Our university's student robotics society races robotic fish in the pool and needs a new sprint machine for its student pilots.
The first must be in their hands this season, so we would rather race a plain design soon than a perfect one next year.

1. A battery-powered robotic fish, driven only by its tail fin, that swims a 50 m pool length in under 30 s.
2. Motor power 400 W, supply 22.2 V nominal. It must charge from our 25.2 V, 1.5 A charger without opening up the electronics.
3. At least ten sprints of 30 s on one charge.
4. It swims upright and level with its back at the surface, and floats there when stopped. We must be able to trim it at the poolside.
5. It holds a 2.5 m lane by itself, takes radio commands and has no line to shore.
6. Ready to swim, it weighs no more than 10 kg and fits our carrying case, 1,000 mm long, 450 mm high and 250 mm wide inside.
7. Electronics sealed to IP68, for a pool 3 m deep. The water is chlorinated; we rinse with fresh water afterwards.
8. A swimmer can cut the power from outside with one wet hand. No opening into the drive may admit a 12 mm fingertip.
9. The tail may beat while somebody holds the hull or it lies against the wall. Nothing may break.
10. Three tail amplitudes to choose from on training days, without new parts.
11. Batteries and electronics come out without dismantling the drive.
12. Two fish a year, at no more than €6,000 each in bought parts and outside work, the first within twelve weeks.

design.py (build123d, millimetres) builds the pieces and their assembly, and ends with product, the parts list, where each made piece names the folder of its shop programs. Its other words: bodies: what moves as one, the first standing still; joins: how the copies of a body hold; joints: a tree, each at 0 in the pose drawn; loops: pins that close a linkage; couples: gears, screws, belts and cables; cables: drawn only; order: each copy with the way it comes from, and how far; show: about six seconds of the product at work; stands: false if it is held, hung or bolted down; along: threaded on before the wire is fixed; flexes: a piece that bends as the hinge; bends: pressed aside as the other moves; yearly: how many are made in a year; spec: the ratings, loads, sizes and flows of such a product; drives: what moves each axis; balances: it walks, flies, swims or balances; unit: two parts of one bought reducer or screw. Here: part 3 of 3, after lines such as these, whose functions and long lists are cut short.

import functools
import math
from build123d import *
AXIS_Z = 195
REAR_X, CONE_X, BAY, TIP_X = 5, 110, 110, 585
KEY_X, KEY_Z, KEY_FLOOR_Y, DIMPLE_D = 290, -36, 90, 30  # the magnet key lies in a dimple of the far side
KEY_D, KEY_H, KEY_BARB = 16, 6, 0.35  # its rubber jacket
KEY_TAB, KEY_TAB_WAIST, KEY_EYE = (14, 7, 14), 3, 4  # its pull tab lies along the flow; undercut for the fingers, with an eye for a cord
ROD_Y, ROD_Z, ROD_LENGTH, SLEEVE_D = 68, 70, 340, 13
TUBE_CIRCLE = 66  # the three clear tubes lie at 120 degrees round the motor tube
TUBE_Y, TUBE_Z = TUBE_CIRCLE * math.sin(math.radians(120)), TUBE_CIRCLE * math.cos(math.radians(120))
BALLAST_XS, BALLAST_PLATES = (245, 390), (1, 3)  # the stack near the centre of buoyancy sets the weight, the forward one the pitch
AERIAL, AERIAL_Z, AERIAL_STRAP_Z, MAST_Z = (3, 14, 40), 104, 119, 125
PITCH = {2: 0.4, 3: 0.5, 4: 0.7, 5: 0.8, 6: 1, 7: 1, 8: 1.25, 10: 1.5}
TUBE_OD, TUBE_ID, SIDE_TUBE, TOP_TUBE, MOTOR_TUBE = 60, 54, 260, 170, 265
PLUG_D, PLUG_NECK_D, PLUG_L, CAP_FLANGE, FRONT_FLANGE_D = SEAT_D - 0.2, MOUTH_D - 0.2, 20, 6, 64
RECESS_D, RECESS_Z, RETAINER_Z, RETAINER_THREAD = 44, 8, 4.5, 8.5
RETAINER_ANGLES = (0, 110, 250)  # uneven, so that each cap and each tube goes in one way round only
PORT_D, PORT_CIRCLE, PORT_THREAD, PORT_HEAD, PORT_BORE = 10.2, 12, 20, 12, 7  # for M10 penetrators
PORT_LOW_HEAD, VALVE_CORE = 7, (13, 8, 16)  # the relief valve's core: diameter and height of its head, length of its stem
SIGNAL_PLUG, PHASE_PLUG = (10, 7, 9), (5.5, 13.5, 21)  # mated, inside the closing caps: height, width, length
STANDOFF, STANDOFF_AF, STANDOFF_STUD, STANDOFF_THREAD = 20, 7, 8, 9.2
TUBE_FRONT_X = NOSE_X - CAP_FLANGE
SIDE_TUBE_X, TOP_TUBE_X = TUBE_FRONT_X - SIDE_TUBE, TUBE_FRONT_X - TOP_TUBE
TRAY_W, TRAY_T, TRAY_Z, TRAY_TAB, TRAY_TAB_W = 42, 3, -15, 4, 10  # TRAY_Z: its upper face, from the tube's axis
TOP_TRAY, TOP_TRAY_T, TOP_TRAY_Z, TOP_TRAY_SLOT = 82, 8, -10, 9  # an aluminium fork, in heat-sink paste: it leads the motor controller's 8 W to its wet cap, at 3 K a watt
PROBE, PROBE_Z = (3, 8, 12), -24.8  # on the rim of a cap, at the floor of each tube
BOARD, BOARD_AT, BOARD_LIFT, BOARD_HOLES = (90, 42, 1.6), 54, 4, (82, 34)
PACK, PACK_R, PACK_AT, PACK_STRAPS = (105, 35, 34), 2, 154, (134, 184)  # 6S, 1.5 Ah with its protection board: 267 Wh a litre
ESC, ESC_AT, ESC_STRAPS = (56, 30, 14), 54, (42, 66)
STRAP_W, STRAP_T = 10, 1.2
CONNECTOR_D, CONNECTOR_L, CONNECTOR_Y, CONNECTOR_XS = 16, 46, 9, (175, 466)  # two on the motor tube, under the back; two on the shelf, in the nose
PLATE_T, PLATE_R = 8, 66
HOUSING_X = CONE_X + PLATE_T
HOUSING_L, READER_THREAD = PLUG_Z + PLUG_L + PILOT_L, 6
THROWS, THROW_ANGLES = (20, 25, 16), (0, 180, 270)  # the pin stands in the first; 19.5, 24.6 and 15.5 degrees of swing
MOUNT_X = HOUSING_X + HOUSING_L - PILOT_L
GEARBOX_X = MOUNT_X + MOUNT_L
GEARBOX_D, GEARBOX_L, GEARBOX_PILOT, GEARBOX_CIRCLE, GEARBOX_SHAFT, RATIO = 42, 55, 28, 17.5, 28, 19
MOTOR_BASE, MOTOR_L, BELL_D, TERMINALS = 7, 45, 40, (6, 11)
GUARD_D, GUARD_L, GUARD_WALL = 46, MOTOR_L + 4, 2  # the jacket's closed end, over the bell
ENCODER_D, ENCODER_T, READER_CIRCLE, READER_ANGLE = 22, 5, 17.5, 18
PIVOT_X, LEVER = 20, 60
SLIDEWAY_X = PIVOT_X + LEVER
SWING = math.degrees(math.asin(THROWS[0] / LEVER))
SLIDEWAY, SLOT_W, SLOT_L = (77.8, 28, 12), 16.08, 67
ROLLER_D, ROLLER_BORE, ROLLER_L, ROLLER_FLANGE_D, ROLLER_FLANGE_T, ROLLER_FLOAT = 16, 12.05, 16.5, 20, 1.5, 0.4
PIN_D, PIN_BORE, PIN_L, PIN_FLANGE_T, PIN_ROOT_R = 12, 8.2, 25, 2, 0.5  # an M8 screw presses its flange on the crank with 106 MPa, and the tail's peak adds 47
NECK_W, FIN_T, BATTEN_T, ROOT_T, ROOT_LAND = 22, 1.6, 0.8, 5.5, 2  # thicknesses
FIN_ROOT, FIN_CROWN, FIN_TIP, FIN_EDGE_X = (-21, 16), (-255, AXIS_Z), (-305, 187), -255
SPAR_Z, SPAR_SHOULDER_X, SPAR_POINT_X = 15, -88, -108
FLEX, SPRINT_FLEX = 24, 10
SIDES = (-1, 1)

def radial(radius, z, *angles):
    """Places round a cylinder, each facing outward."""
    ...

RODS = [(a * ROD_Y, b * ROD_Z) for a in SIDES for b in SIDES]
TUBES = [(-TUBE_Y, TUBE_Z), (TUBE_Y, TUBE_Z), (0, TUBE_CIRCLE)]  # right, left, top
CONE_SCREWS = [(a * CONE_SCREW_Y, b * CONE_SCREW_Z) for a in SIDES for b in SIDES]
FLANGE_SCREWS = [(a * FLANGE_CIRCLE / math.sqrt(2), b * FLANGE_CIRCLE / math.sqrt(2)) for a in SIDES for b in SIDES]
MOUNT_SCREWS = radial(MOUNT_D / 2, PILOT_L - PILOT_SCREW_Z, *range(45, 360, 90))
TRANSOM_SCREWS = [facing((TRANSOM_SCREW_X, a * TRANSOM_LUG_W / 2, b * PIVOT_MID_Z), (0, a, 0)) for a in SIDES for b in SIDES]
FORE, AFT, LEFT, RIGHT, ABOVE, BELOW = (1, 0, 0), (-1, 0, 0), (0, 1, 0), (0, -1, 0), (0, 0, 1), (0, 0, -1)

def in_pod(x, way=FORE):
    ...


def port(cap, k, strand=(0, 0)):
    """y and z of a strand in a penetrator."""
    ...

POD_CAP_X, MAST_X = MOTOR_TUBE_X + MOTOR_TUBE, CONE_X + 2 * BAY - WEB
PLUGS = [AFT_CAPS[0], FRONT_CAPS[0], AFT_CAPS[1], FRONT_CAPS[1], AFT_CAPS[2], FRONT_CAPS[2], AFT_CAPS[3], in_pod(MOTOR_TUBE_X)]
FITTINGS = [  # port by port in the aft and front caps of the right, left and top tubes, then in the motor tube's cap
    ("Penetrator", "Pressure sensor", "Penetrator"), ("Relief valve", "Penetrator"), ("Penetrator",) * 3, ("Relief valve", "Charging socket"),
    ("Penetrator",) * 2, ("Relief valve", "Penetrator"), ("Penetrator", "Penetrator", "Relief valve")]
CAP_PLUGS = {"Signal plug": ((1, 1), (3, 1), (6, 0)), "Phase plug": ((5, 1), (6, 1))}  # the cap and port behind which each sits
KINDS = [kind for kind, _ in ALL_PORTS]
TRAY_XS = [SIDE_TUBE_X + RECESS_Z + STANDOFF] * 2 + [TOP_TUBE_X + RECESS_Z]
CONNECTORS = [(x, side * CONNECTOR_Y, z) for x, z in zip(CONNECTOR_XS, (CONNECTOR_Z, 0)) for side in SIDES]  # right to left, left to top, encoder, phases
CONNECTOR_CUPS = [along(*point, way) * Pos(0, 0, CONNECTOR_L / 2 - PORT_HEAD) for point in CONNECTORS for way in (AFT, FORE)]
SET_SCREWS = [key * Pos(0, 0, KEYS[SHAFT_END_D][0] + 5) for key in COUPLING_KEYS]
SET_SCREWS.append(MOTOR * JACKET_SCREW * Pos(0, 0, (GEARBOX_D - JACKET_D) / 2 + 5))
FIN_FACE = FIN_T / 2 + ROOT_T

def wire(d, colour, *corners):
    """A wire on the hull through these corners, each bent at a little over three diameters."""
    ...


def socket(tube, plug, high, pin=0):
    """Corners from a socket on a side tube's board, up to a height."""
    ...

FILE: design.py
def to_cap(tube, plug, high, port, pin=0):
    """Corners from such a socket, aft over the board, to one of the upper ports."""
    return [*socket(tube, plug, high, pin), (TRAY_XS[tube] + 10, port[0], TUBE_Z + high), (SIDE_TUBE_X + PLUG_L - 1, *port)]


def to_low_port(tube, plug):
    """Corners from such a socket, down beside the tray's tab, to the lowest port."""
    y, z = port(2 * tube, 1)
    return [*socket(tube, plug, SIGNAL_LANE + 2), (TRAY_XS[tube] + 13, y - 15, TUBE_Z + SIGNAL_LANE + 2), (TRAY_XS[tube] + 2, y - 11, z + 5),
            (SIDE_TUBE_X + PLUG_L - 2, y, z)]


def over_pack(tube, plug, pin=0):
    """Corners from the plug in a side tube's front cap, over the pack and round a hairpin of slack, to a socket on the board."""
    (y, z), (foot, (x, lane, low)) = port(2 * tube + 1, 1, (pin, 0)), socket(tube, plug, SIGNAL_LANE + 5, pin)
    start, high = TUBE_FRONT_X + PORT_END_X - SIGNAL_PLUG[2] + 1.5, TUBE_Z + TRAY_Z + PACK[2] + STRAP_T + 1.3
    return [(start, y, z + SIGNAL_PLUG[0] / 2), (start, y, high), (x - HAIRPIN, y, high), (x - HAIRPIN, lane, low), (x, lane, low), foot]


def pole(k, end, strand=(0, 0), out=-PORT_HEAD):
    """Where a strand starts in the aft (end -1) or fore (1) cup of connector k, or lies so far out from its tail."""
    x, y, z = CONNECTORS[k]
    return x + end * (CONNECTOR_L / 2 + out), y + strand[0], z + strand[1]


def round_pod(x, port, k, strand):
    """Corners from a side tube's aft port, up round the motor tube at x, into connector k."""
    end = pole(k, -1, strand)
    return [(x, *port), (x, math.copysign(TUBE_OD / 2 + 6, port[0]), 20), (x, *end[1:]), end]


def doubled_back(x, port, strand):
    """Corners from the first connector, back over it, and down at x to a port of the left tube."""
    turn, y, z = pole(0, 1, strand, 12 - strand[1])
    lane = LANE_Z - strand[1]
    return [pole(0, 1, strand), (turn, y, z), (turn, y, lane), (x, y, lane), (x, TUBE_Y, 45), (x, *port)]


def to_controller(port, strand):
    """Corners from the second connector, through a port of the top tube, to the motor controller."""
    end = (port[0], port[1] - 8)
    return [pole(1, 1, strand), pole(1, 1, strand, 6), (TOP_TUBE_X - 26, *port), (TOP_TUBE_X + PLUG_L - 3, *port), (ESC_X - 4, *end), (ESC_X, *end)]


def from_pod(port, k, strand=(0, 0)):
    """Corners from a plug in the motor tube's cap, through its port, into connector k."""
    return [(POD_PORT_X, *port), (POD_CAP_X + CAP_FLANGE + PORT_HEAD + 6, *port), pole(k, -1, strand, 6), pole(k, -1, strand)]


BOARD_TOP = TRAY_Z + BOARD_LIFT + BOARD[2]
SIGNAL_LANE, POWER_LANE = 3, 17.2  # heights in a side tube; the second leaves room for a mated XT30 and a bend over it
STRANDS = ((0, 1.9), (-1.65, -0.95), (1.65, -0.95))  # three wires side by side in one penetrator
POLES = (("red", 2.5, STRANDS[0]), ("black", -2.5, STRANDS[1]))
PHASES = (("red", 0, STRANDS[0]), ("black", -3.4, STRANDS[1]), ("yellow", 3.4, STRANDS[2]))
PACK_X = TRAY_XS[0] + PACK_AT - PACK[0] / 2
ESC_X, ESC_Z = TRAY_XS[2] + ESC_AT - ESC[0] / 2, TUBE_CIRCLE + TOP_TRAY_Z + ESC[2] / 2
STATOR_X, PORT_END_X = GEARBOX_X + GEARBOX_L + MOTOR_BASE, CAP_FLANGE - PORT_THREAD
POD_PORT_X, READER_X = POD_CAP_X + PORT_END_X, HOUSING_X + HOUSING_L + ENCODER_T
LOOP_X, NOSE_LOOP_X, RISER_X, LANE_Z, GUARD_WIRE_R, HAIRPIN = 142, 503, 232, 60, GUARD_D / 2 + 1.8, 32
POD_LOOP_X, TOP_LOOP_X = STATOR_X - MOTOR_BASE + GUARD_L + 14, ESC_X + ESC[0] + 12


def power_leads():
    wires = []
    for k, (colour, pin, strand) in enumerate(POLES):
        right, left, feed, x, high = port(0, 2, strand), port(2, 2, strand), port(2, 0, strand), LOOP_X - 4 * k, POWER_LANE + 1 + strand[1]
        wires += [
            *[wire(3, colour, (PACK_X, y + pin, z + POWER_LANE), *socket(tube, "pack", POWER_LANE, pin)[::-1]) for tube, (y, z) in enumerate(TUBES[:2])],
            wire(3, colour, *to_cap(0, "bus", high, right, pin), *round_pod(x, right, 0, strand)),
            wire(3, colour, *doubled_back(x, left, strand), *to_cap(1, "bus", high, left, pin)[::-1]),
            wire(3, colour, *to_cap(1, "feed", high, feed, pin), *round_pod(x, feed, 1, strand)),
            wire(3, colour, *to_controller(port(4, 0, strand), strand)),
            wire(1.6, colour, *over_pack(1, "charge", 1 - 2 * k))]
    return wires


def phase_leads():
    """From the controller round a loop of slack to its cap, through the nose, and round a second loop to the motor."""
    wires = []
    for colour, pin, strand in PHASES:
        (y, z), top, pod, lying = port(5, 1, (pin, 0)), port(5, 1, strand), port(6, 1, (pin, 0)), (pin, math.sqrt(GUARD_WIRE_R ** 2 - pin ** 2))
        aft, fore, low, x = TOP_LOOP_X, TOP_LOOP_X + 20, ESC_Z - 19.5, POD_LOOP_X + pin
        wires += [
            wire(3, colour, (ESC_X + ESC[0], pin + 5, ESC_Z), (fore, pin + 5, ESC_Z), (fore, pin + 1, low), (aft, pin - 4, low), (aft, y, z),
                 (TUBE_FRONT_X + PORT_END_X - PHASE_PLUG[2], y, z)),
            wire(3, colour, (TUBE_FRONT_X + PORT_END_X, *top), (NOSE_LOOP_X + pin, *top), (NOSE_LOOP_X + pin, *pole(3, 1, strand)[1:]), pole(3, 1, strand)),
            wire(3, colour, *from_pod(port(6, 1, strand), 3, strand)),
            wire(3, colour, (STATOR_X, *lying), (x, *lying), (x, -19, 8), (x, -19, -12), (x, 23, -12), (x, 23, pod[1]), (x, *pod), (POD_PORT_X - PHASE_PLUG[2], *pod))]
    return wires

def signal_leads():
    third, x, turn = STRANDS[2], LOOP_X - 8, pole(2, 1, out=9)
    right, left, aerial, outlet, inlet = port(0, 2, third), port(2, 2, third), port(0, 0), port(6, 0), port(1, 1)
    loop, entry, side = POD_LOOP_X + 12, POD_PORT_X - SIGNAL_PLUG[2] + 1.5, outlet[0] + SIGNAL_PLUG[1] / 2
    round_gearbox = [(GEARBOX_X + 20 - k, GUARD_WIRE_R * math.sin(k * math.pi / 8), GUARD_WIRE_R * math.cos(k * math.pi / 8)) for k in range(8)]
    return [
        wire(2.5, "yellow", *to_cap(0, "link", SIGNAL_LANE + 7, right), *round_pod(x, right, 0, third)),
        wire(2.5, "yellow", *doubled_back(x, left, third), *to_cap(1, "link", SIGNAL_LANE + 7, left)[::-1]),
        wire(2, "white", *to_low_port(1, "throttle"), *round_pod(x, port(2, 1), 1, third)),
        wire(2, "white", *to_controller(port(4, 1), third)),
        wire(2, "grey", (READER_X, 0, -17), (READER_X + 4, 0, -17), (READER_X + 20, 0, -GUARD_WIRE_R), (loop, 0, -GUARD_WIRE_R), (loop, 19, -10), (loop, 16, 20),
             (loop, -16, 20), (loop, -16, outlet[1]), (loop, side + 8, outlet[1]), (entry, side + 8, outlet[1]), (entry, side, outlet[1])),
        wire(2.5, "grey", *from_pod(outlet, 2)),
        wire(2.5, "grey", pole(2, 1), turn, (turn[0], inlet[0] / 2, inlet[1]), (CONNECTOR_XS[1], *inlet), (TUBE_FRONT_X + PORT_END_X, *inlet)),
        wire(2, "grey", *over_pack(0, "encoder")),
        wire(1.2, "brown", (STATOR_X - MOTOR_BASE, 0, GUARD_WIRE_R), *round_gearbox, (GEARBOX_X + 10, 3, -23), (READER_X + 20, 3, -23), (READER_X + 4, 3, -14),
             (READER_X, 3, -14)),
        wire(2.5, "blue", *to_cap(0, "aerial", SIGNAL_LANE, aerial), (LOOP_X - 4, *aerial), (LOOP_X - 4, -21, TUBE_CIRCLE), (RISER_X, -21, TUBE_CIRCLE),
             (RISER_X, 0, AERIAL_Z + 2.5), (MAST_X - AERIAL[0], 0, AERIAL_Z + 2.5)),
        wire(2, "green", *to_low_port(0, "pressure"), (SIDE_TUBE_X - PORT_END_X, *port(0, 1)))]


def probe_leads():
    top, x, pod_x, (y, z) = PROBE_Z + PROBE[0] / 2, SIDE_TUBE_X + PLUG_L + 4, POD_CAP_X - PLUG_L - 2, port(6, 0)
    return [
        *[wire(1.2, "orange", (x, v + 2, w + top), (x, v + 18, w + SIGNAL_LANE), *socket(tube, "leak", SIGNAL_LANE)[::-1]) for tube, (v, w) in enumerate(TUBES[:2])],
        wire(1.2, "orange", (ESC_X - 5, 0, TUBE_CIRCLE + top), (ESC_X - 5, 0, ESC_Z), (ESC_X, 0, ESC_Z)),
        wire(1.2, "orange", (pod_x, -2, top), (pod_x, y, z - 10), (pod_x + 2, y, z - SIGNAL_PLUG[0] / 2))]


# ---------------------------------------------------------------- product

def copies(name, last, first=1):
    return [f"{name}-{k}" for k in range(first, last + 1)]


def made(folder, material, finish, **more):
    return {"folder": folder, "material": material, "finish": finish, **more}


def bought(name, material="stainless steel 316", finish="stainless steel", **more):
    return {"bought": name, "material": material, "finish": finish, **more}


def thread(male, d, start, end):
    return {"male": male, "d": d, "pitch": PITCH[d], "from": list(start), "to": list(end)}


def put(names, way, travel=40):
    return {"put": [names] if isinstance(names, str) else list(names), "from": list(way), "travel": travel}


def laid(names, how="wound"):
    return [{"put": [name], "in_place": how} for name in names]


def group(name, first, *steps):
    return {"group": name, "steps": [{"put": [first] if isinstance(first, str) else first}, *steps]}


def screwed_in(names, places, travel=15):
    return [put(name, place.z_axis.direction, travel) for name, place in zip(names, places)]


def fitting(cap, k):
    """The copy that sits in a port."""
    n = sum(map(len, FITTINGS[:cap])) + k
    return f"{KINDS[n]}-{KINDS[:n + 1].count(KINDS[n])}"


def fittings(k):
    """The steps that give cap k its O-rings, fittings and inner plugs."""
    inward, first = PLUGS[k].z_axis.direction, sum(map(len, FITTINGS[:k]))
    numbers = range(first + 1, first + len(FITTINGS[k]) + 1)
    names = [fitting(k, n) for n in range(len(numbers))]
    cores = [name.replace("valve", "valve core") for name in names if "valve" in name]
    inside = [name for name, (cap, _) in INNER_PLUGS.items() if cap == k] + [f"Leak probe-{k // 2 + 1}"] * (k % 2 == 0)
    return [*laid(copies("Cap O-ring", 2 * k + 2, 2 * k + 1), "opened"), put([f"Port O-ring-{n}" for n in numbers], -inward), put(names + cores, -inward),
            put([f"Port nut-{n}" for n in numbers], inward), *laid([name.replace("Penetrator", "Potting") for name in names if "Penetrator" in name], "poured"),
            *[put(name, inward) for name in inside]]


def cap_group(k, name):
    return group(f"cap {k + 1}", name, *fittings(k))


def retained(k):
    return screwed_in(copies("Retaining screw", 3 * k + 3, 3 * k + 1), [PLUGS[k] * place for place in radial(TUBE_OD / 2, RETAINER_Z, *RETAINER_ANGLES)])


def tube_group(k, tube, *load):
    """Clear tube k with its tray and both caps."""
    return group(f"tube {k + 1}", PROBED_CAPS[k], *fittings(2 * k), *load, put(tube, FORE, 280), *retained(2 * k),
                 cap_group(2 * k + 1, f"Front cap-{k + 1}"), put(f"@cap {2 * k + 2}", FORE), *retained(2 * k + 1))


def side_load(k, board):
    return [put(f"Standoff-{k + 1}", FORE), put(f"Side tray-{k + 1}", FORE), put(f"Tray screw-{k + 1}", FORE), put([board, f"Battery pack-{k + 1}"], ABOVE, 60),
            put(copies("Board screw", 4 * k + 4, 4 * k + 1), ABOVE), *laid(copies("Pack strap", 2 * k + 2, 2 * k + 1), "tied")]


def ballast_stack(k):
    first = sum(BALLAST_PLATES[:k])
    return [*[put(name, BELOW) for name in copies("Ballast plate", first + BALLAST_PLATES[k], first + 1)], put(copies("Ballast screw", 2 * k + 2, 2 * k + 1), BELOW)]


def bay_group(bay):
    """A lower band and its two panels, with their inserts; they slide onto the tie rods as one ring."""
    band, *panels = (f"{bay} {piece}" for piece in ("lower band", "left panel", "right panel"))
    return [group(f"{bay} ring", band + "-1", put([f"Insert-{n}" for n in INSERTS[band]] + BALLAST_INSERTS.get(band, []), BELOW),
                  *[step for panel in panels for step in (put(panel + "-1", ABOVE), put([f"Insert-{n}" for n in INSERTS[panel]], ABOVE))]),
            put(f"@{bay} ring", FORE, 360)]


def bulkhead_group(bay):
    return [group(bay, f"{bay} bulkhead-1", put(copies(f"{bay} buoyancy block", 2), AFT)), put(f"@{bay}", FORE, 330)]


def bearing(name, k):
    return [f"{name} bearing inner ring-{k}", f"{name} bearing outer ring-{k}"]


def beats(count, seconds):
    """Whole turns of the crank, with the fin bent against the way the tail is swinging."""
    return [{"move": {"crank": 45 * k, "fin": SPRINT_FLEX * math.cos(math.radians(45 * k)) * (k < 8 * count)}, "seconds": seconds / (8 * count), "steady": True}
            for k in range(1, 8 * count + 1)]


WHITE, ORANGE, BLUE, BLACK = "white plastic", "#d0603f plastic", "#1d4aa8 plastic", "#161a1c plastic"
ALUMINIUM, ANODISED, STAINLESS, DARK = "aluminium 6061-T6", "black anodised", "stainless steel", "blackened steel"
GEAR_MOTOR = ("brushless motor 360 KV, 22.2 V, 400 W, with thermistor, and servo planetary gearbox 42 mm, 19:1, hardened gears on needle bearings, "
              "15 N m, 24 N m peak, shaft 12")
ENCODER = "magnetic encoder ring and reader 22, bore 12, 5 V, 1024 steps with index"
RELIEF_VALVE = "pressure relief valve M10, opens at 0.7 bar, with removable core for the vacuum test, IP68"
CONNECTOR_POLES = {  # no half mates with a half of another
    "Bus connector": "keying A, 2 poles of 30 A and 5 of 2 A", "Feed connector": "keying B, 2 poles of 30 A and 3 of 2 A",
    "Encoder connector": "keying C, 7 poles of 2 A", "Phase connector": "keying D, 3 poles of 30 A"}
CONNECTOR_COPIES = [name + "-1" for name in CONNECTOR_POLES]
PENETRATORS = copies("Penetrator", KINDS.count("Penetrator"))
POTTED = dict(zip(copies("Potting", len(PENETRATORS) + len(CONNECTOR_CUPS)), PENETRATORS + [name for name in CONNECTOR_COPIES for _ in SIDES]))
INNER_PLUGS = {f"{name}-{k}": at for name, ports in CAP_PLUGS.items() for k, at in enumerate(ports, 1)}
PROBED_CAPS = ("Wiring cap-1", "Wiring cap-2", "Cooling cap-1", "Wiring cap-3")
BALLAST_INSERTS = {"Middle lower band": copies("Ballast insert", 2), "Fore lower band": copies("Ballast insert", 4, 3)}
PORT_THREADS = [thread(True, 10, (0, 0, 0), (0, 0, -PORT_THREAD))]
STRAPPED = {  # each strap and what it binds
    **{f"Pack strap-{k}": (f"Battery pack-{(k + 1) // 2}", f"Side tray-{(k + 1) // 2}") for k in range(1, 5)},
    **{strap: ("Motor controller-1", "Top tray-1") for strap in copies("Controller strap", 2)}, "Aerial strap-1": ("Aerial-1", "Middle bulkhead-1"),
    "Tube strap-1": ("Motor tube-1", *CONNECTOR_COPIES[:2]), "Shelf strap-1": ("Front bulkhead-1", *CONNECTOR_COPIES[2:])}
TAPED = {  # a tape sticks to all that it covers, and is peeled off to open a cover; only its first piece is listed
    "Front ring tape-1": "Nose half-1", "Rear ring tape-1": "Rear cone-1", "Nose tape-1": "Nose half-1", "Side tape-1": "Middle right panel-1",
    "Side tape-2": "Middle left panel-1", "Back tape-1": "Aft back shell-1", "Cone tape-1": "Rear cone-1", "Back strap tape-1": "Fore back shell-1",
    "Aft belly tape-1": "Aft belly shell-1", "Fore belly tape-1": "Fore belly shell-1", "Root tape-1": "Root plate-1", "Root tape-2": "Root plate-2",
    **{name: "Fin-1" for name in copies("Blade tape", 2) + copies("Tip tape", 4)}}
INSERTS = {"Aft right panel": (1,), "Aft left panel": (2,), "Middle right panel": (3, 5), "Middle left panel": (4, 6), "Fore right panel": (7,),
           "Fore left panel": (8,), "Aft lower band": (22,), "Middle lower band": (9, 10, 11, 12), "Fore lower band": (13, 14), "Front bulkhead": range(15, 22)}

product = {
    "name": "Robotic sprint fish",
    "yearly": 2,
    "balances": True,
    "stands": False,  # it floats, and ashore it is carried or laid on its side
    "pieces": {
        **{name: made(name.lower().replace(" ", "_"), "PA12", WHITE) for name in (
            "Rear cone", "Transom", "Aft left panel", "Aft right panel", "Middle left panel", "Middle right panel", "Fore left panel", "Fore right panel",
            "Aft back shell", "Fore back shell", "Aft belly shell", "Fore belly shell", "Nose half", "Neck sleeve", "Root plate")},
        "Aft lower band": made("aft_lower_band", "PA12", BLUE),
        "Middle lower band": made("middle_lower_band", "PA12", ORANGE),
        "Fore lower band": made("fore_lower_band", "PA12", ORANGE),
        **{name: made(name.lower().replace(" ", "_"), "PETG", WHITE) for name in ("Aft bulkhead", "Middle bulkhead", "Front bulkhead", "Side tray")},
        # White glass-epoxy sheet, which endures 100 MPa wet and breaks at 400. In a sprint the blade bears 65 MPa and the battens 85; at the tail's peak, 165 and 215
        "Fin": made("fin", "FR4", WHITE, flexible=True),
        "Batten": made("batten", "FR4", WHITE, flexible=True),
        "Keeper ring": made("keeper_ring", "stainless steel 316", STAINLESS),
        "Ballast plate": made("ballast_plate", "stainless steel 316", STAINLESS),
        **{f"{name} buoyancy block": made(f"{name.lower()}_buoyancy_block", "foam", "#e8d98a plastic") for name in ("Aft", "Middle", "Back", "Crown")},
        "Drive plate": made("drive_plate", ALUMINIUM, ANODISED, threads=[
            thread(False, d, (x, y, PLATE_T), (x, y, 0)) for d, places in ((5, RODS), (4, FLANGE_SCREWS + CONE_SCREWS)) for x, y in places]),
        "Pivot plate": made("pivot_plate", ALUMINIUM, ANODISED),
        "Bearing housing": made("bearing_housing", ALUMINIUM, ANODISED),
        "Motor mount": made("motor_mount", ALUMINIUM, "aluminium"),
        "Motor jacket": made("motor_jacket", ALUMINIUM, "aluminium"),
        "Motor tube": made("motor_tube", ALUMINIUM, ANODISED),
        "Crankshaft": made("crankshaft", "stainless steel 420", STAINLESS),
        "Coupling": made("coupling", "stainless steel 420", STAINLESS),
        "Crank": made("crank", "stainless steel 316", STAINLESS),
        "Crank pin": made("crank_pin", "stainless steel 420", STAINLESS),
        "Roller": made("roller", "phosphor bronze", "bronze"),
        "Slideway": made("slideway", "stainless steel 420", STAINLESS),
        "Tail arm": made("tail_arm", "stainless steel 2205", STAINLESS),
        "Pivot pin": made("pivot_pin", "stainless steel 316", STAINLESS),
        "Side tube": made("side_tube", "acrylic", "clear"),
        "Top tube": made("top_tube", "acrylic", "clear"),
        "Wiring cap": made("wiring_cap", "acrylic", "clear"),
        "Cooling cap": made("cooling_cap", ALUMINIUM, ANODISED),
        "Top tray": made("top_tray", ALUMINIUM, "aluminium"),
        "Front cap": made("front_cap", "acrylic", "clear"),
        "Control board": made("control_board", "FR4", "blue plastic"),
        "Power board": made("power_board", "FR4", "green plastic"),
        "Gearbox case": bought(GEAR_MOTOR, "steel", "steel", grams=270, threads=[
            thread(False, 4, place.position, place.position + Vector(0, 0, 9)) for place in PolarLocations(GEARBOX_CIRCLE, 4, 45)]),
        "Gearbox output": bought(GEAR_MOTOR, "steel", "steel", grams=170),
        "Motor stator": bought(GEAR_MOTOR, "copper on silicon steel", "copper", grams=125),
        "Motor rotor": bought(GEAR_MOTOR, "aluminium and steel", "grey anodised", grams=75),
        "Encoder ring": bought(ENCODER, "ferrite on steel", DARK, grams=8),
        "Encoder reader": bought(ENCODER, "PA6", "black plastic", grams=3),
        "Motor controller": bought("field-oriented brushless motor controller 40 A, 3S to 6S, with phase shunts and phase current limit, thermal cut-out, "
                                   "serial telemetry, auxiliary input and aluminium base", "aluminium", "red anodised", grams=48),
        "Battery pack": bought("lithium polymer battery pack 6S, 22.2 V, 1.5 Ah, 30 C, with protection and balancing board, thermistor and XT30 lead",
                               "foil pouch, lithium polymer", "grey plastic", grams=245),
        "Magnet key": bought("magnet key for a reed switch, neodymium 12 x 5 in a rubber plug 16 with pull tab", "rubber", "red rubber", grams=6),
        "Float filling": bought("two-part polyurethane pouring resin for closed-cell buoyancy foam, 64 kg/m3", "foam", "#e8d98a plastic", grams=77),
        "Aerial": bought("potted antenna 433 MHz with coaxial lead and U.FL plug, IP68", "copper in epoxy", "black plastic", grams=4),
        "Penetrator": bought("potted cable penetrator M10, IP68", ALUMINIUM, "red anodised", grams=7, threads=PORT_THREADS),
        "Potting": bought("polyurethane potting compound, cable seal", "rubber", "black rubber", grams=0.3),
        **{name: bought(f"in-line connector 16 x 46, plug and socket, {poles}, with potting cups, IP68", "PA6", "black plastic", grams=15)
           for name, poles in CONNECTOR_POLES.items()},
        "Signal plug": bought("keyed side-entry plug and socket, 8 poles of 2 A", "PA6", WHITE, grams=0.8),
        "Phase plug": bought("keyed plug and socket MR30, 3 poles of 30 A", "PA6", "yellow plastic", grams=3),
        "Charging socket": bought("charging socket M10, 2 poles, 5 A, with screw cap, IP68", ALUMINIUM, ANODISED, grams=9, threads=PORT_THREADS),
        "Leak probe": bought("leak probe 12 x 8 x 3 with sponge tip and two-core lead", "PA6", "blue plastic", grams=0.5),
        "Relief valve": bought(RELIEF_VALVE, ALUMINIUM, ANODISED, grams=5, threads=[
            *PORT_THREADS, thread(False, PORT_BORE, (0, 0, PORT_LOW_HEAD), (0, 0, PORT_LOW_HEAD - VALVE_CORE[2] - 2))]),
        "Relief valve core": bought(RELIEF_VALVE, ALUMINIUM, ANODISED, grams=4, threads=[thread(True, PORT_BORE, (0, 0, -2), (0, 0, -VALVE_CORE[2]))]),
        "Pressure sensor": bought("pressure sensor M10, 2 bar, 3.3 V, I2C, IP68", ALUMINIUM, "red anodised", grams=8, threads=PORT_THREADS),
        "Port nut": bought("knurled penetrator nut M10", ALUMINIUM, "red anodised", grams=1.3, threads=[thread(False, 10, (0, 0, 0), (0, 0, 5))]),
        "Port O-ring": bought("ORING 11x1.5", "rubber NBR", "black rubber"),
        "Cap O-ring": bought("ORING 50x2.5", "rubber NBR", "black rubber"),
        "Shaft seal": bought("rotary shaft seal 20 x 42 x 7, type A, nbr", "rubber", "black rubber", grams=16),
        # The bearings are stainless and sealed on both sides; their balls, cages and seals are left out
        "Crank bearing inner ring": bought("BEARING 6004", "stainless steel 420", grams=22),
        "Crank bearing outer ring": bought("BEARING 6004", "stainless steel 420", grams=47),
        "Shaft bearing inner ring": bought("BEARING 6903", "stainless steel 420", grams=6),
        "Shaft bearing outer ring": bought("BEARING 6903", "stainless steel 420", grams=12),
        "Pivot bearing inner ring": bought("BEARING 608", "stainless steel 420"),
        "Pivot bearing outer ring": bought("BEARING 608", "stainless steel 420"),
        "Bearing circlip": bought("bore circlip DIN 472 42 x 1.75, groove 44.5 x 1.85", "spring steel", DARK, grams=5.4, flexible=True),
        "Roller circlip": bought("shaft circlip DIN 471 16 x 1, groove 15.2 x 1.1, stainless", "stainless spring steel 301", grams=0.8, flexible=True),
        "Swivel bush": bought("flanged plain bush 6 x 8 x 6, flange 12, plastic", "filled pa6 with solid lubricant", "dark grey plastic", grams=0.3),
        "Clamp screw": bought("ISO4762 M6x25"),  # A4-80, at 9 N m
        "Crank pin screw": bought("ISO4762 M8x40"),  # A4-80, at 22 N m
        "Crank key": bought("parallel key DIN6885 A 5 x 5 x 12, stainless", grams=2.2),
        "Coupling key": bought("parallel key DIN6885 A 4 x 4 x 20, steel C45", "steel C45", "steel", grams=2.4),
        "Standoff": bought("male-female hexagon standoff M4 x 20 + 8, 7 across flats, brass", "brass", "brass", grams=7.2, threads=[
            thread(True, 4, (0, 0, -1.5 * PITCH[4]), (0, 0, -STANDOFF_STUD)), thread(False, 4, (0, 0, STANDOFF), (0, 0, STANDOFF - STANDOFF_STUD))]),
        **{name + " strap": bought(f"hook-and-loop strap 10 x {length}", "fabric", "black fabric", grams=length / 100, flexible=True)
           for name, length in (("Pack", 200), ("Controller", 150), ("Shelf", 150), ("Tube", 280), ("Aerial", 90))},
        **{name: bought(size) for name, size in {
            "Tie rod": f"ROD M5x{ROD_LENGTH}", "Dowel": "ISO2338 4x16", "Swivel pin": "ISO2338 6x12", "Fin dowel": "ISO2338 3x12", "Set screw": "ISO4026 M4x5",
            "Swivel screw": "ISO4026 M3x10", "Retaining screw": "ISO7380 M3x10", "Mount screw": "ISO7380 M3x8", "Keeper screw": "ISO7380 M3x8", "Board screw": "TAPPING 2.9x9.5",
            "Tray screw": "ISO4762 M4x10", "Top tray screw": "ISO4762 M4x20", "Flange screw": "ISO4762 M4x12", "Gearbox screw": "ISO4762 M4x12", "Reader screw": "ISO4762 M2x10",
            "Pivot plate screw": "ISO4762 M4x16", "Cone screw": "ISO4762 M4x16", "Shell screw": "ISO4762 M3x10", "Ballast screw": "ISO4762 M4x16",
            "Washer": "ISO7089 M5", "Lock nut": "ISO7040 M5"}.items()},
        **{name: bought(size, finish=DARK) for name, size in {
            "Fin bolt": "ISO7380 M5x22", "Spar bolt": "ISO7380 M5x30", "Transom screw": "ISO10642 M3x8", "Belly tip screw": "ISO7380 M3x20"}.items()},
        "Insert": bought("INSERT M3x6", "brass", "brass"),
        "Ballast insert": bought("INSERT M4x8", "brass", "brass"),
        **{name + " tape": bought("duct tape, black, cut to length", "fabric", BLACK, flexible=True) for name in ("Front ring", "Rear ring", "Nose", "Side", "Back", "Cone", "Tip")},
        **{name + " tape": bought("duct tape, blue, cut to length", "fabric", BLUE, flexible=True) for name in ("Back strap", "Aft belly", "Fore belly", "Root", "Blade")}},
    "bodies": {
        "hull": ["Drive plate-1"],
        "rotor": ["Motor rotor-1"],
        "crank": ["Crankshaft-1", "Crank-1", "Crank pin-1", "Coupling-1", "Gearbox output-1", "Encoder ring-1", "Crank key-1", *copies("Coupling key", 2),
                  *copies("Set screw", 2), "Clamp screw-1", "Crank pin screw-1", "Crank bearing inner ring-1", "Shaft bearing inner ring-1"],
        "roller": ["Roller-1", "Roller circlip-1"],
        "slideway": ["Slideway-1", *copies("Swivel pin", 2), *copies("Swivel screw", 2)],
        "tail": ["Tail arm-1", "Neck sleeve-1", "Spar bolt-1", *copies("Fin bolt", 4), *copies("Washer", 9, 5), *copies("Lock nut", 9, 5),
                 *[f"{name}-{k}" for name in ("Pivot pin", "Pivot bearing inner ring", "Swivel bush", "Root plate", "Fin dowel", "Root tape") for k in (1, 2)]],
        "fin": ["Fin-1", *copies("Batten", 2), *copies("Blade tape", 2), *copies("Tip tape", 4)]},
    # Screws and rods that go into metal without a lock nut take medium threadlocker; those in acrylic take none, which would craze it
    "joins": [
        *[[f"Insert-{n}", piece + "-1", "press"] for piece, numbers in INSERTS.items() for n in numbers],
        *[[name, band + "-1", "press"] for band, names in BALLAST_INSERTS.items() for name in names],
        # Each of these stops on a shoulder or flange, and the next piece keeps it there
        *[[f"{a}-{k}", b if b[-1] == "1" else f"{b}-{k}", "press"] for k in (1, 2) for a, b in (
            ("Pivot bearing inner ring", "Pivot pin"), ("Pivot bearing outer ring", "Pivot plate"), ("Swivel bush", "Tail arm-1"))],
        *[[f"{name} bearing inner ring-1", "Crankshaft-1", "press"] for name in ("Crank", "Shaft")],
        ["Crank-1", "Crankshaft-1", "clamp"],
        # The seals have stainless springs; each grips by an oversize rubber rim, which is drawn at its nominal size
        *[[name, "Bearing housing-1", "press"] for name in copies("Shaft seal", 2)],
        ["Magnet key-1", "Middle lower band-1", "snap"],
        # Retaining compound
        *[[name, f"Pivot plate-{2 - k % 2}", "glue"] for k, name in enumerate(copies("Dowel", 4))],
        *[[name, "Tail arm-1", "glue"] for name in copies("Pivot pin", 2)], ["Encoder ring-1", "Crankshaft-1", "glue"],
        # Epoxy
        *[[f"{bay} buoyancy block-{k}", f"{bay} bulkhead-1", "glue"] for bay in ("Aft", "Middle") for k in (1, 2)],
        ["Back buoyancy block-1", "Aft back shell-1", "glue"], ["Crown buoyancy block-1", "Fore back shell-1", "glue"], ["Neck sleeve-1", "Tail arm-1", "glue"],
        *[[probe, cap, "glue"] for probe, cap in zip(copies("Leak probe", 4), PROBED_CAPS)], *[[name, fitting(*at), "glue"] for name, at in INNER_PLUGS.items()],
        *[[name, "Root plate-1", "glue"] for name in copies("Fin dowel", 2)],
        # Toughened epoxy over their whole faces, out to the horns; the tongue is waxed, so the fin draws off aft once the spar bolt is out
        *[[name, "Fin-1", "glue"] for name in copies("Batten", 2) + copies("Root plate", 2)],
        # Polyurethane, poured
        ["Float filling-1", "Rear cone-1", "glue"], *[[potting, piece, "glue"] for potting, piece in POTTED.items()],
        *[[tape, piece, "glue"] for tape, piece in TAPED.items()],
        *[[strap, piece, "tie"] for strap, pieces in STRAPPED.items() for piece in pieces]],
    "joints": [
        {"name": "crank", "type": "hinge", "on": "hull", "moves": "crank", "at": [HOUSING_X, 0, AXIS_Z], "axis": FORE},
        {"name": "rotor", "type": "hinge", "on": "hull", "moves": "rotor", "at": [STATOR_X, 0, AXIS_Z], "axis": FORE},
        {"name": "roller", "type": "turn-slide", "on": "crank", "moves": "roller", "at": [SLIDEWAY_X, 0, AXIS_Z + THROWS[0]], "axis": FORE,
         "range": [PIN_FLANGE_T + ROLLER_FLOAT + ROLLER_L - PIN_L, ROLLER_FLOAT]},
        # The crank ends the swing; the ranges are those of the pin's first hole, and there is room for the widest
        {"name": "tail", "type": "hinge", "on": "hull", "moves": "tail", "at": [PIVOT_X, 0, AXIS_Z], "axis": ABOVE, "range": [-SWING, SWING]},
        {"name": "swivel", "type": "hinge", "on": "tail", "moves": "slideway", "at": [SLIDEWAY_X, 0, AXIS_Z], "axis": ABOVE, "range": [-SWING, SWING]},
        {"name": "fin", "type": "hinge", "on": "tail", "moves": "fin", "at": [SPAR_POINT_X, 0, AXIS_Z], "axis": ABOVE, "range": [-FLEX, FLEX], "flexes": "Fin-1"}],
    "bends": [[batten, plate] for batten in copies("Batten", 2) for plate in copies("Root plate", 2)],  # the battens bend with the blade, over the edge of the root plates
    "loops": [  # the roller bears on a line across the slideway, which keeps the slideway square to it
        {"between": ["slideway", "roller"], "type": "slot", "at": [SLIDEWAY_X + side * (SLIDEWAY[2] / 2 - 1), 0, AXIS_Z + THROWS[0]], "axis": FORE, "along": ABOVE}
        for side in SIDES],
    "couples": [{"follows": "rotor", "drive": "crank", "ratio": RATIO, "between": ["Motor rotor-1", "Gearbox output-1"], "unit": True}],
    # 0.0265 N m/A x 19 x 0.8 gives 7 N m at the motor's rated 17.5 A, and 10 N m at the 25 A to which the motor controller limits the current in the
    # phases, by its own shunts and at any speed down to a stall. The wet tube takes the 100 W lost at the rating through the jacket, with a rise of about 45 K.
    # It sprints at about 3.5 beats a second on a mean of 5 N m, with 30 N m at the tail; 390 rpm, or 6.5 beats, is the motor's limit.
    # At the ends of the stroke the yoke is a toggle and turns the fin's water round, so no current limit bounds the tail there. The controller holds the
    # crank's speed through the ends, braking too, and eases the beat whenever the current touches its limit: that alone would let a held fish beat 3 times a second,
    # with 60 N m, so it also senses a held hull and eases the beat to about 2.1, with 30 N m. With the pin 25 off centre it beats at most 0.7 times as fast
    # as with the pin at 20. Fin, yoke, crank, bearings and gearbox are sized for the tail's peak of 75 N m, which is 1.3 kN on the roller and 15 N m at the gearbox.
    "drives": [{"joint": "crank", "by": ["Motor stator-1", "Motor rotor-1"], "rated": 7, "peak": 10, "speed": 2340, "brake": False}],
    # Rails
    #   22.2 V, 17.5 A (25 A peak): the bus; each of two 6S packs joins it through a 15 A fuse and a MOSFET switch on the board in its own tube
    #   22.2 V, 0.5 A: from the bus through a fuse on the control board
    #   5 V, 0.5 A: step-down converter on the control board, for the encoder
    #   3.3 V, 0.2 A: regulator on the control board, for the microcontroller, inertial sensor, radio and pressure sensor
    #   25.2 V, 1.5 A: from a charger, through the socket in the left front cap and a 2 A fuse to the packs' plus; it returns from each pack's own minus,
    #   on the pack's side of its MOSFET, through a diode that keeps the socket dead. With the key out the packs fill to 25.0 V, and no load has a return
    # Loads and inputs
    #   motor: 40 A controller in the top tube, three 2.5 mm2 phases through the nose; no brake; its thermistor's brown lead joins the encoder's
    #   motor controller: red and black feed from the power board; the white lead carries its throttle, and its telemetry of current, heat and leak
    #   crank encoder: grey lead through the nose to the control board; pressure sensor: green lead; aerial: blue lead
    #   leak probes, one in each tube: orange leads to the two boards, to the motor controller's auxiliary input, and to the grey lead's plug
    #   between the boards: the red and black bus, and the yellow link with throttle, telemetry, leak, the charger's return and the switches' gate signal
    #   stop: the magnet key holds a reed switch closed at both MOSFETs' gates, so pulling it cuts both packs off from every lead that leaves a tube;
    #   the control board shuts the throttle on a leak, a hot motor or a lost signal
    # The leads end on the boards in keyed plugs: XT30 for power, JST PH for signals, U.FL for the aerial. Each closing cap has plugs on its inner side,
    # whose leads have 60 of slack, so that they are mated outside the tube's mouth. Signal leads have several cores, which aren't drawn
    "cables": power_leads() + phase_leads() + signal_leads() + probe_leads(),
    # Service, with the key out, the nose and back off, the straps undone and the connectors parted: each clear tube draws out forward once the keeper ring
    # is off. The yoke is bared from aft, with the frame left standing: fin, transom, then the cone's four screws. The crank pin is then moved to another
    # hole, with the crank level. It is charged with the key out, the nose off and the tubes shut, and trimmed with the belly off. After each swim the
    # yoke and pivots are rinsed with fresh water through the cone's vents.
    # The wires are laid in the penetrators and connectors before the potting is poured, and take no step of their own
    "order": [
        {"put": ["Drive plate-1"]},
        group("pod", "Bearing housing-1",
              group("shaft", "Crankshaft-1", put(bearing("Crank", 1), AFT, 50), put(bearing("Shaft", 1), FORE, 50)),
              put("@shaft", AFT, 110), put("Bearing circlip-1", AFT), put("Shaft seal-1", AFT), put("Shaft seal-2", AFT), put("Encoder ring-1", FORE),
              put("Encoder reader-1", FORE), put(copies("Reader screw", 2), FORE), put("Coupling key-1", BELOW), put("Coupling-1", FORE), put("Set screw-1", BELOW),
              group("motor", ["Gearbox case-1", "Gearbox output-1", "Motor stator-1", "Motor rotor-1"], put("Motor jacket-1", FORE, 90),
                    *screwed_in(["Set screw-3"], SET_SCREWS[2:]), put("Coupling key-2", BELOW), put("Motor mount-1", AFT, 80), put(copies("Gearbox screw", 4), AFT, 90)),
              put("@motor", FORE, 80), *screwed_in(copies("Mount screw", 4), [in_pod(MOUNT_X) * place for place in MOUNT_SCREWS]), put("Set screw-2", BELOW),
              *laid(copies("Cap O-ring", 16, 15), "opened")),
        put("@pod", FORE, 60), put(copies("Flange screw", 4), FORE),
        put("Crank key-1", BELOW, 10), put("Crank-1", AFT), put("Clamp screw-1", ABOVE),
        group("slideway", "Slideway-1", put("Roller-1", FORE), put("Roller circlip-1", AFT), put("Crank pin-1", FORE)),
        put("@slideway", AFT), put("Crank pin screw-1", AFT, 50),
        group("fork", "Tail arm-1", put("Swivel bush-1", BELOW, 15), put("Swivel bush-2", ABOVE, 15), put("Pivot pin-1", ABOVE), put("Pivot pin-2", BELOW),
              *[step for k, way, back in ((1, ABOVE, BELOW), (2, BELOW, ABOVE)) for step in (
                  group(f"pivot {k}", f"Pivot plate-{k}", put(bearing("Pivot", k), back), put([f"Dowel-{3 - k}", f"Dowel-{5 - k}"], FORE)), put(f"@pivot {k}", way))],
              put("Neck sleeve-1", AFT, 120)),
        put("@fork", AFT, 80), put(copies("Pivot plate screw", 4), FORE), put("Swivel pin-1", ABOVE), put("Swivel pin-2", BELOW), put(copies("Swivel screw", 2), RIGHT),
        group("cone", "Rear cone-1", *laid(["Float filling-1"], "poured")), put("@cone", AFT, 220), put(copies("Cone screw", 4), AFT, 120),
        put("Transom-1", AFT, 120), *screwed_in(copies("Transom screw", 4), TRANSOM_SCREWS),
        put("Motor tube-1", FORE, 220), *retained(7), cap_group(6, PROBED_CAPS[3]), put("@cap 7", FORE, 50), *retained(6),
        put(copies("Tie rod", 4), FORE),
        *bay_group("Aft"), *bulkhead_group("Aft"), *bay_group("Middle"), *bulkhead_group("Middle"), *bay_group("Fore"),
        *ballast_stack(0), *ballast_stack(1),
        group("front", "Front bulkhead-1", put(copies("Insert", 16, 15), ABOVE), put(copies("Insert", 18, 17), BELOW), put(copies("Insert", 21, 19), FORE)),
        put("@front", FORE), put(copies("Washer", 4), FORE), put(copies("Lock nut", 4), FORE),
        tube_group(0, "Side tube-1", *side_load(0, "Control board-1")), put("@tube 1", FORE, 320),
        tube_group(1, "Side tube-2", *side_load(1, "Power board-1")), put("@tube 2", FORE, 320),
        tube_group(2, "Top tube-1", put("Top tray-1", FORE), put("Top tray screw-1", FORE, 100), put("Motor controller-1", ABOVE),
                   *laid(copies("Controller strap", 2), "tied")), put("@tube 3", FORE, 220),
        put("Keeper ring-1", FORE), put(copies("Keeper screw", 3), FORE),
        *[group(name, name, *laid([potting for potting, piece in POTTED.items() if piece == name], "poured")) for name in CONNECTOR_COPIES],
        *[put("@" + name, way, 80) for name, way in zip(CONNECTOR_COPIES, (ABOVE, ABOVE, FORE, FORE))], put("Aerial-1", AFT),
        *laid(["Tube strap-1", "Shelf strap-1", "Aerial strap-1"], "tied"),
        put("Fore belly shell-1", BELOW), put("Aft belly shell-1", BELOW), put([*copies("Shell screw", 14, 9), "Belly tip screw-1"], BELOW, 80),
        group("crown", "Fore back shell-1", put("Crown buoyancy block-1", BELOW, 70)), put("@crown", ABOVE, 70),
        group("back", "Aft back shell-1", put("Back buoyancy block-1", BELOW, 60)), put("@back", ABOVE, 60),
        put(copies("Shell screw", 8), ABOVE, 80),
        put("Nose half-1", ABOVE, 120), put("Nose half-2", BELOW, 120), put(copies("Shell screw", 16, 15), ABOVE, 80), put(copies("Shell screw", 18, 17), BELOW, 80),
        group("plate", "Root plate-1", put(copies("Fin dowel", 2), LEFT)), put("@plate", RIGHT),
        group("blade", "Fin-1", put("Batten-1", RIGHT), put("Batten-2", LEFT)), put("@blade", LEFT), put("Root plate-2", LEFT),
        put([*copies("Fin bolt", 4), "Spar bolt-1"], RIGHT), put(copies("Washer", 9, 5), LEFT), put(copies("Lock nut", 9, 5), LEFT),
        *laid(TAPED), put("Magnet key-1", LEFT)],
    "show": beats(4, 6),
    # Trim: 8.91 kg with its wiring on 8.96 litres, so it floats with its back awash; its weight acts 10 below its buoyancy, and within 0.2 of it along the hull.
    # A plate more or less on the aft stack pitches it by 0.4 degrees; sliding the stacks takes out 1.4 degrees either way, and moving a plate between them 3.
    "spec": {"grams": 7500, "size": [TIP_X - FIN_TIP[0], 100 + KEY_FLOOR_Y + KEY_H + KEY_TAB[2], 2 * AXIS_Z], "volts": 22.2, "watts": 400, "ip": 68,
             "loads": [{"joint": "crank", "newton_metres": 15}, {"on": "Root plate-1", "newtons": 625, "way": LEFT, "at": [-100, -FIN_FACE, AXIS_Z]},
                       {"on": "Fin-1", "newtons": 408, "way": LEFT, "at": [-164, -FIN_T / 2, AXIS_Z]}]},  # the water on the blade, at the peak of 75 N m about the pivot
}
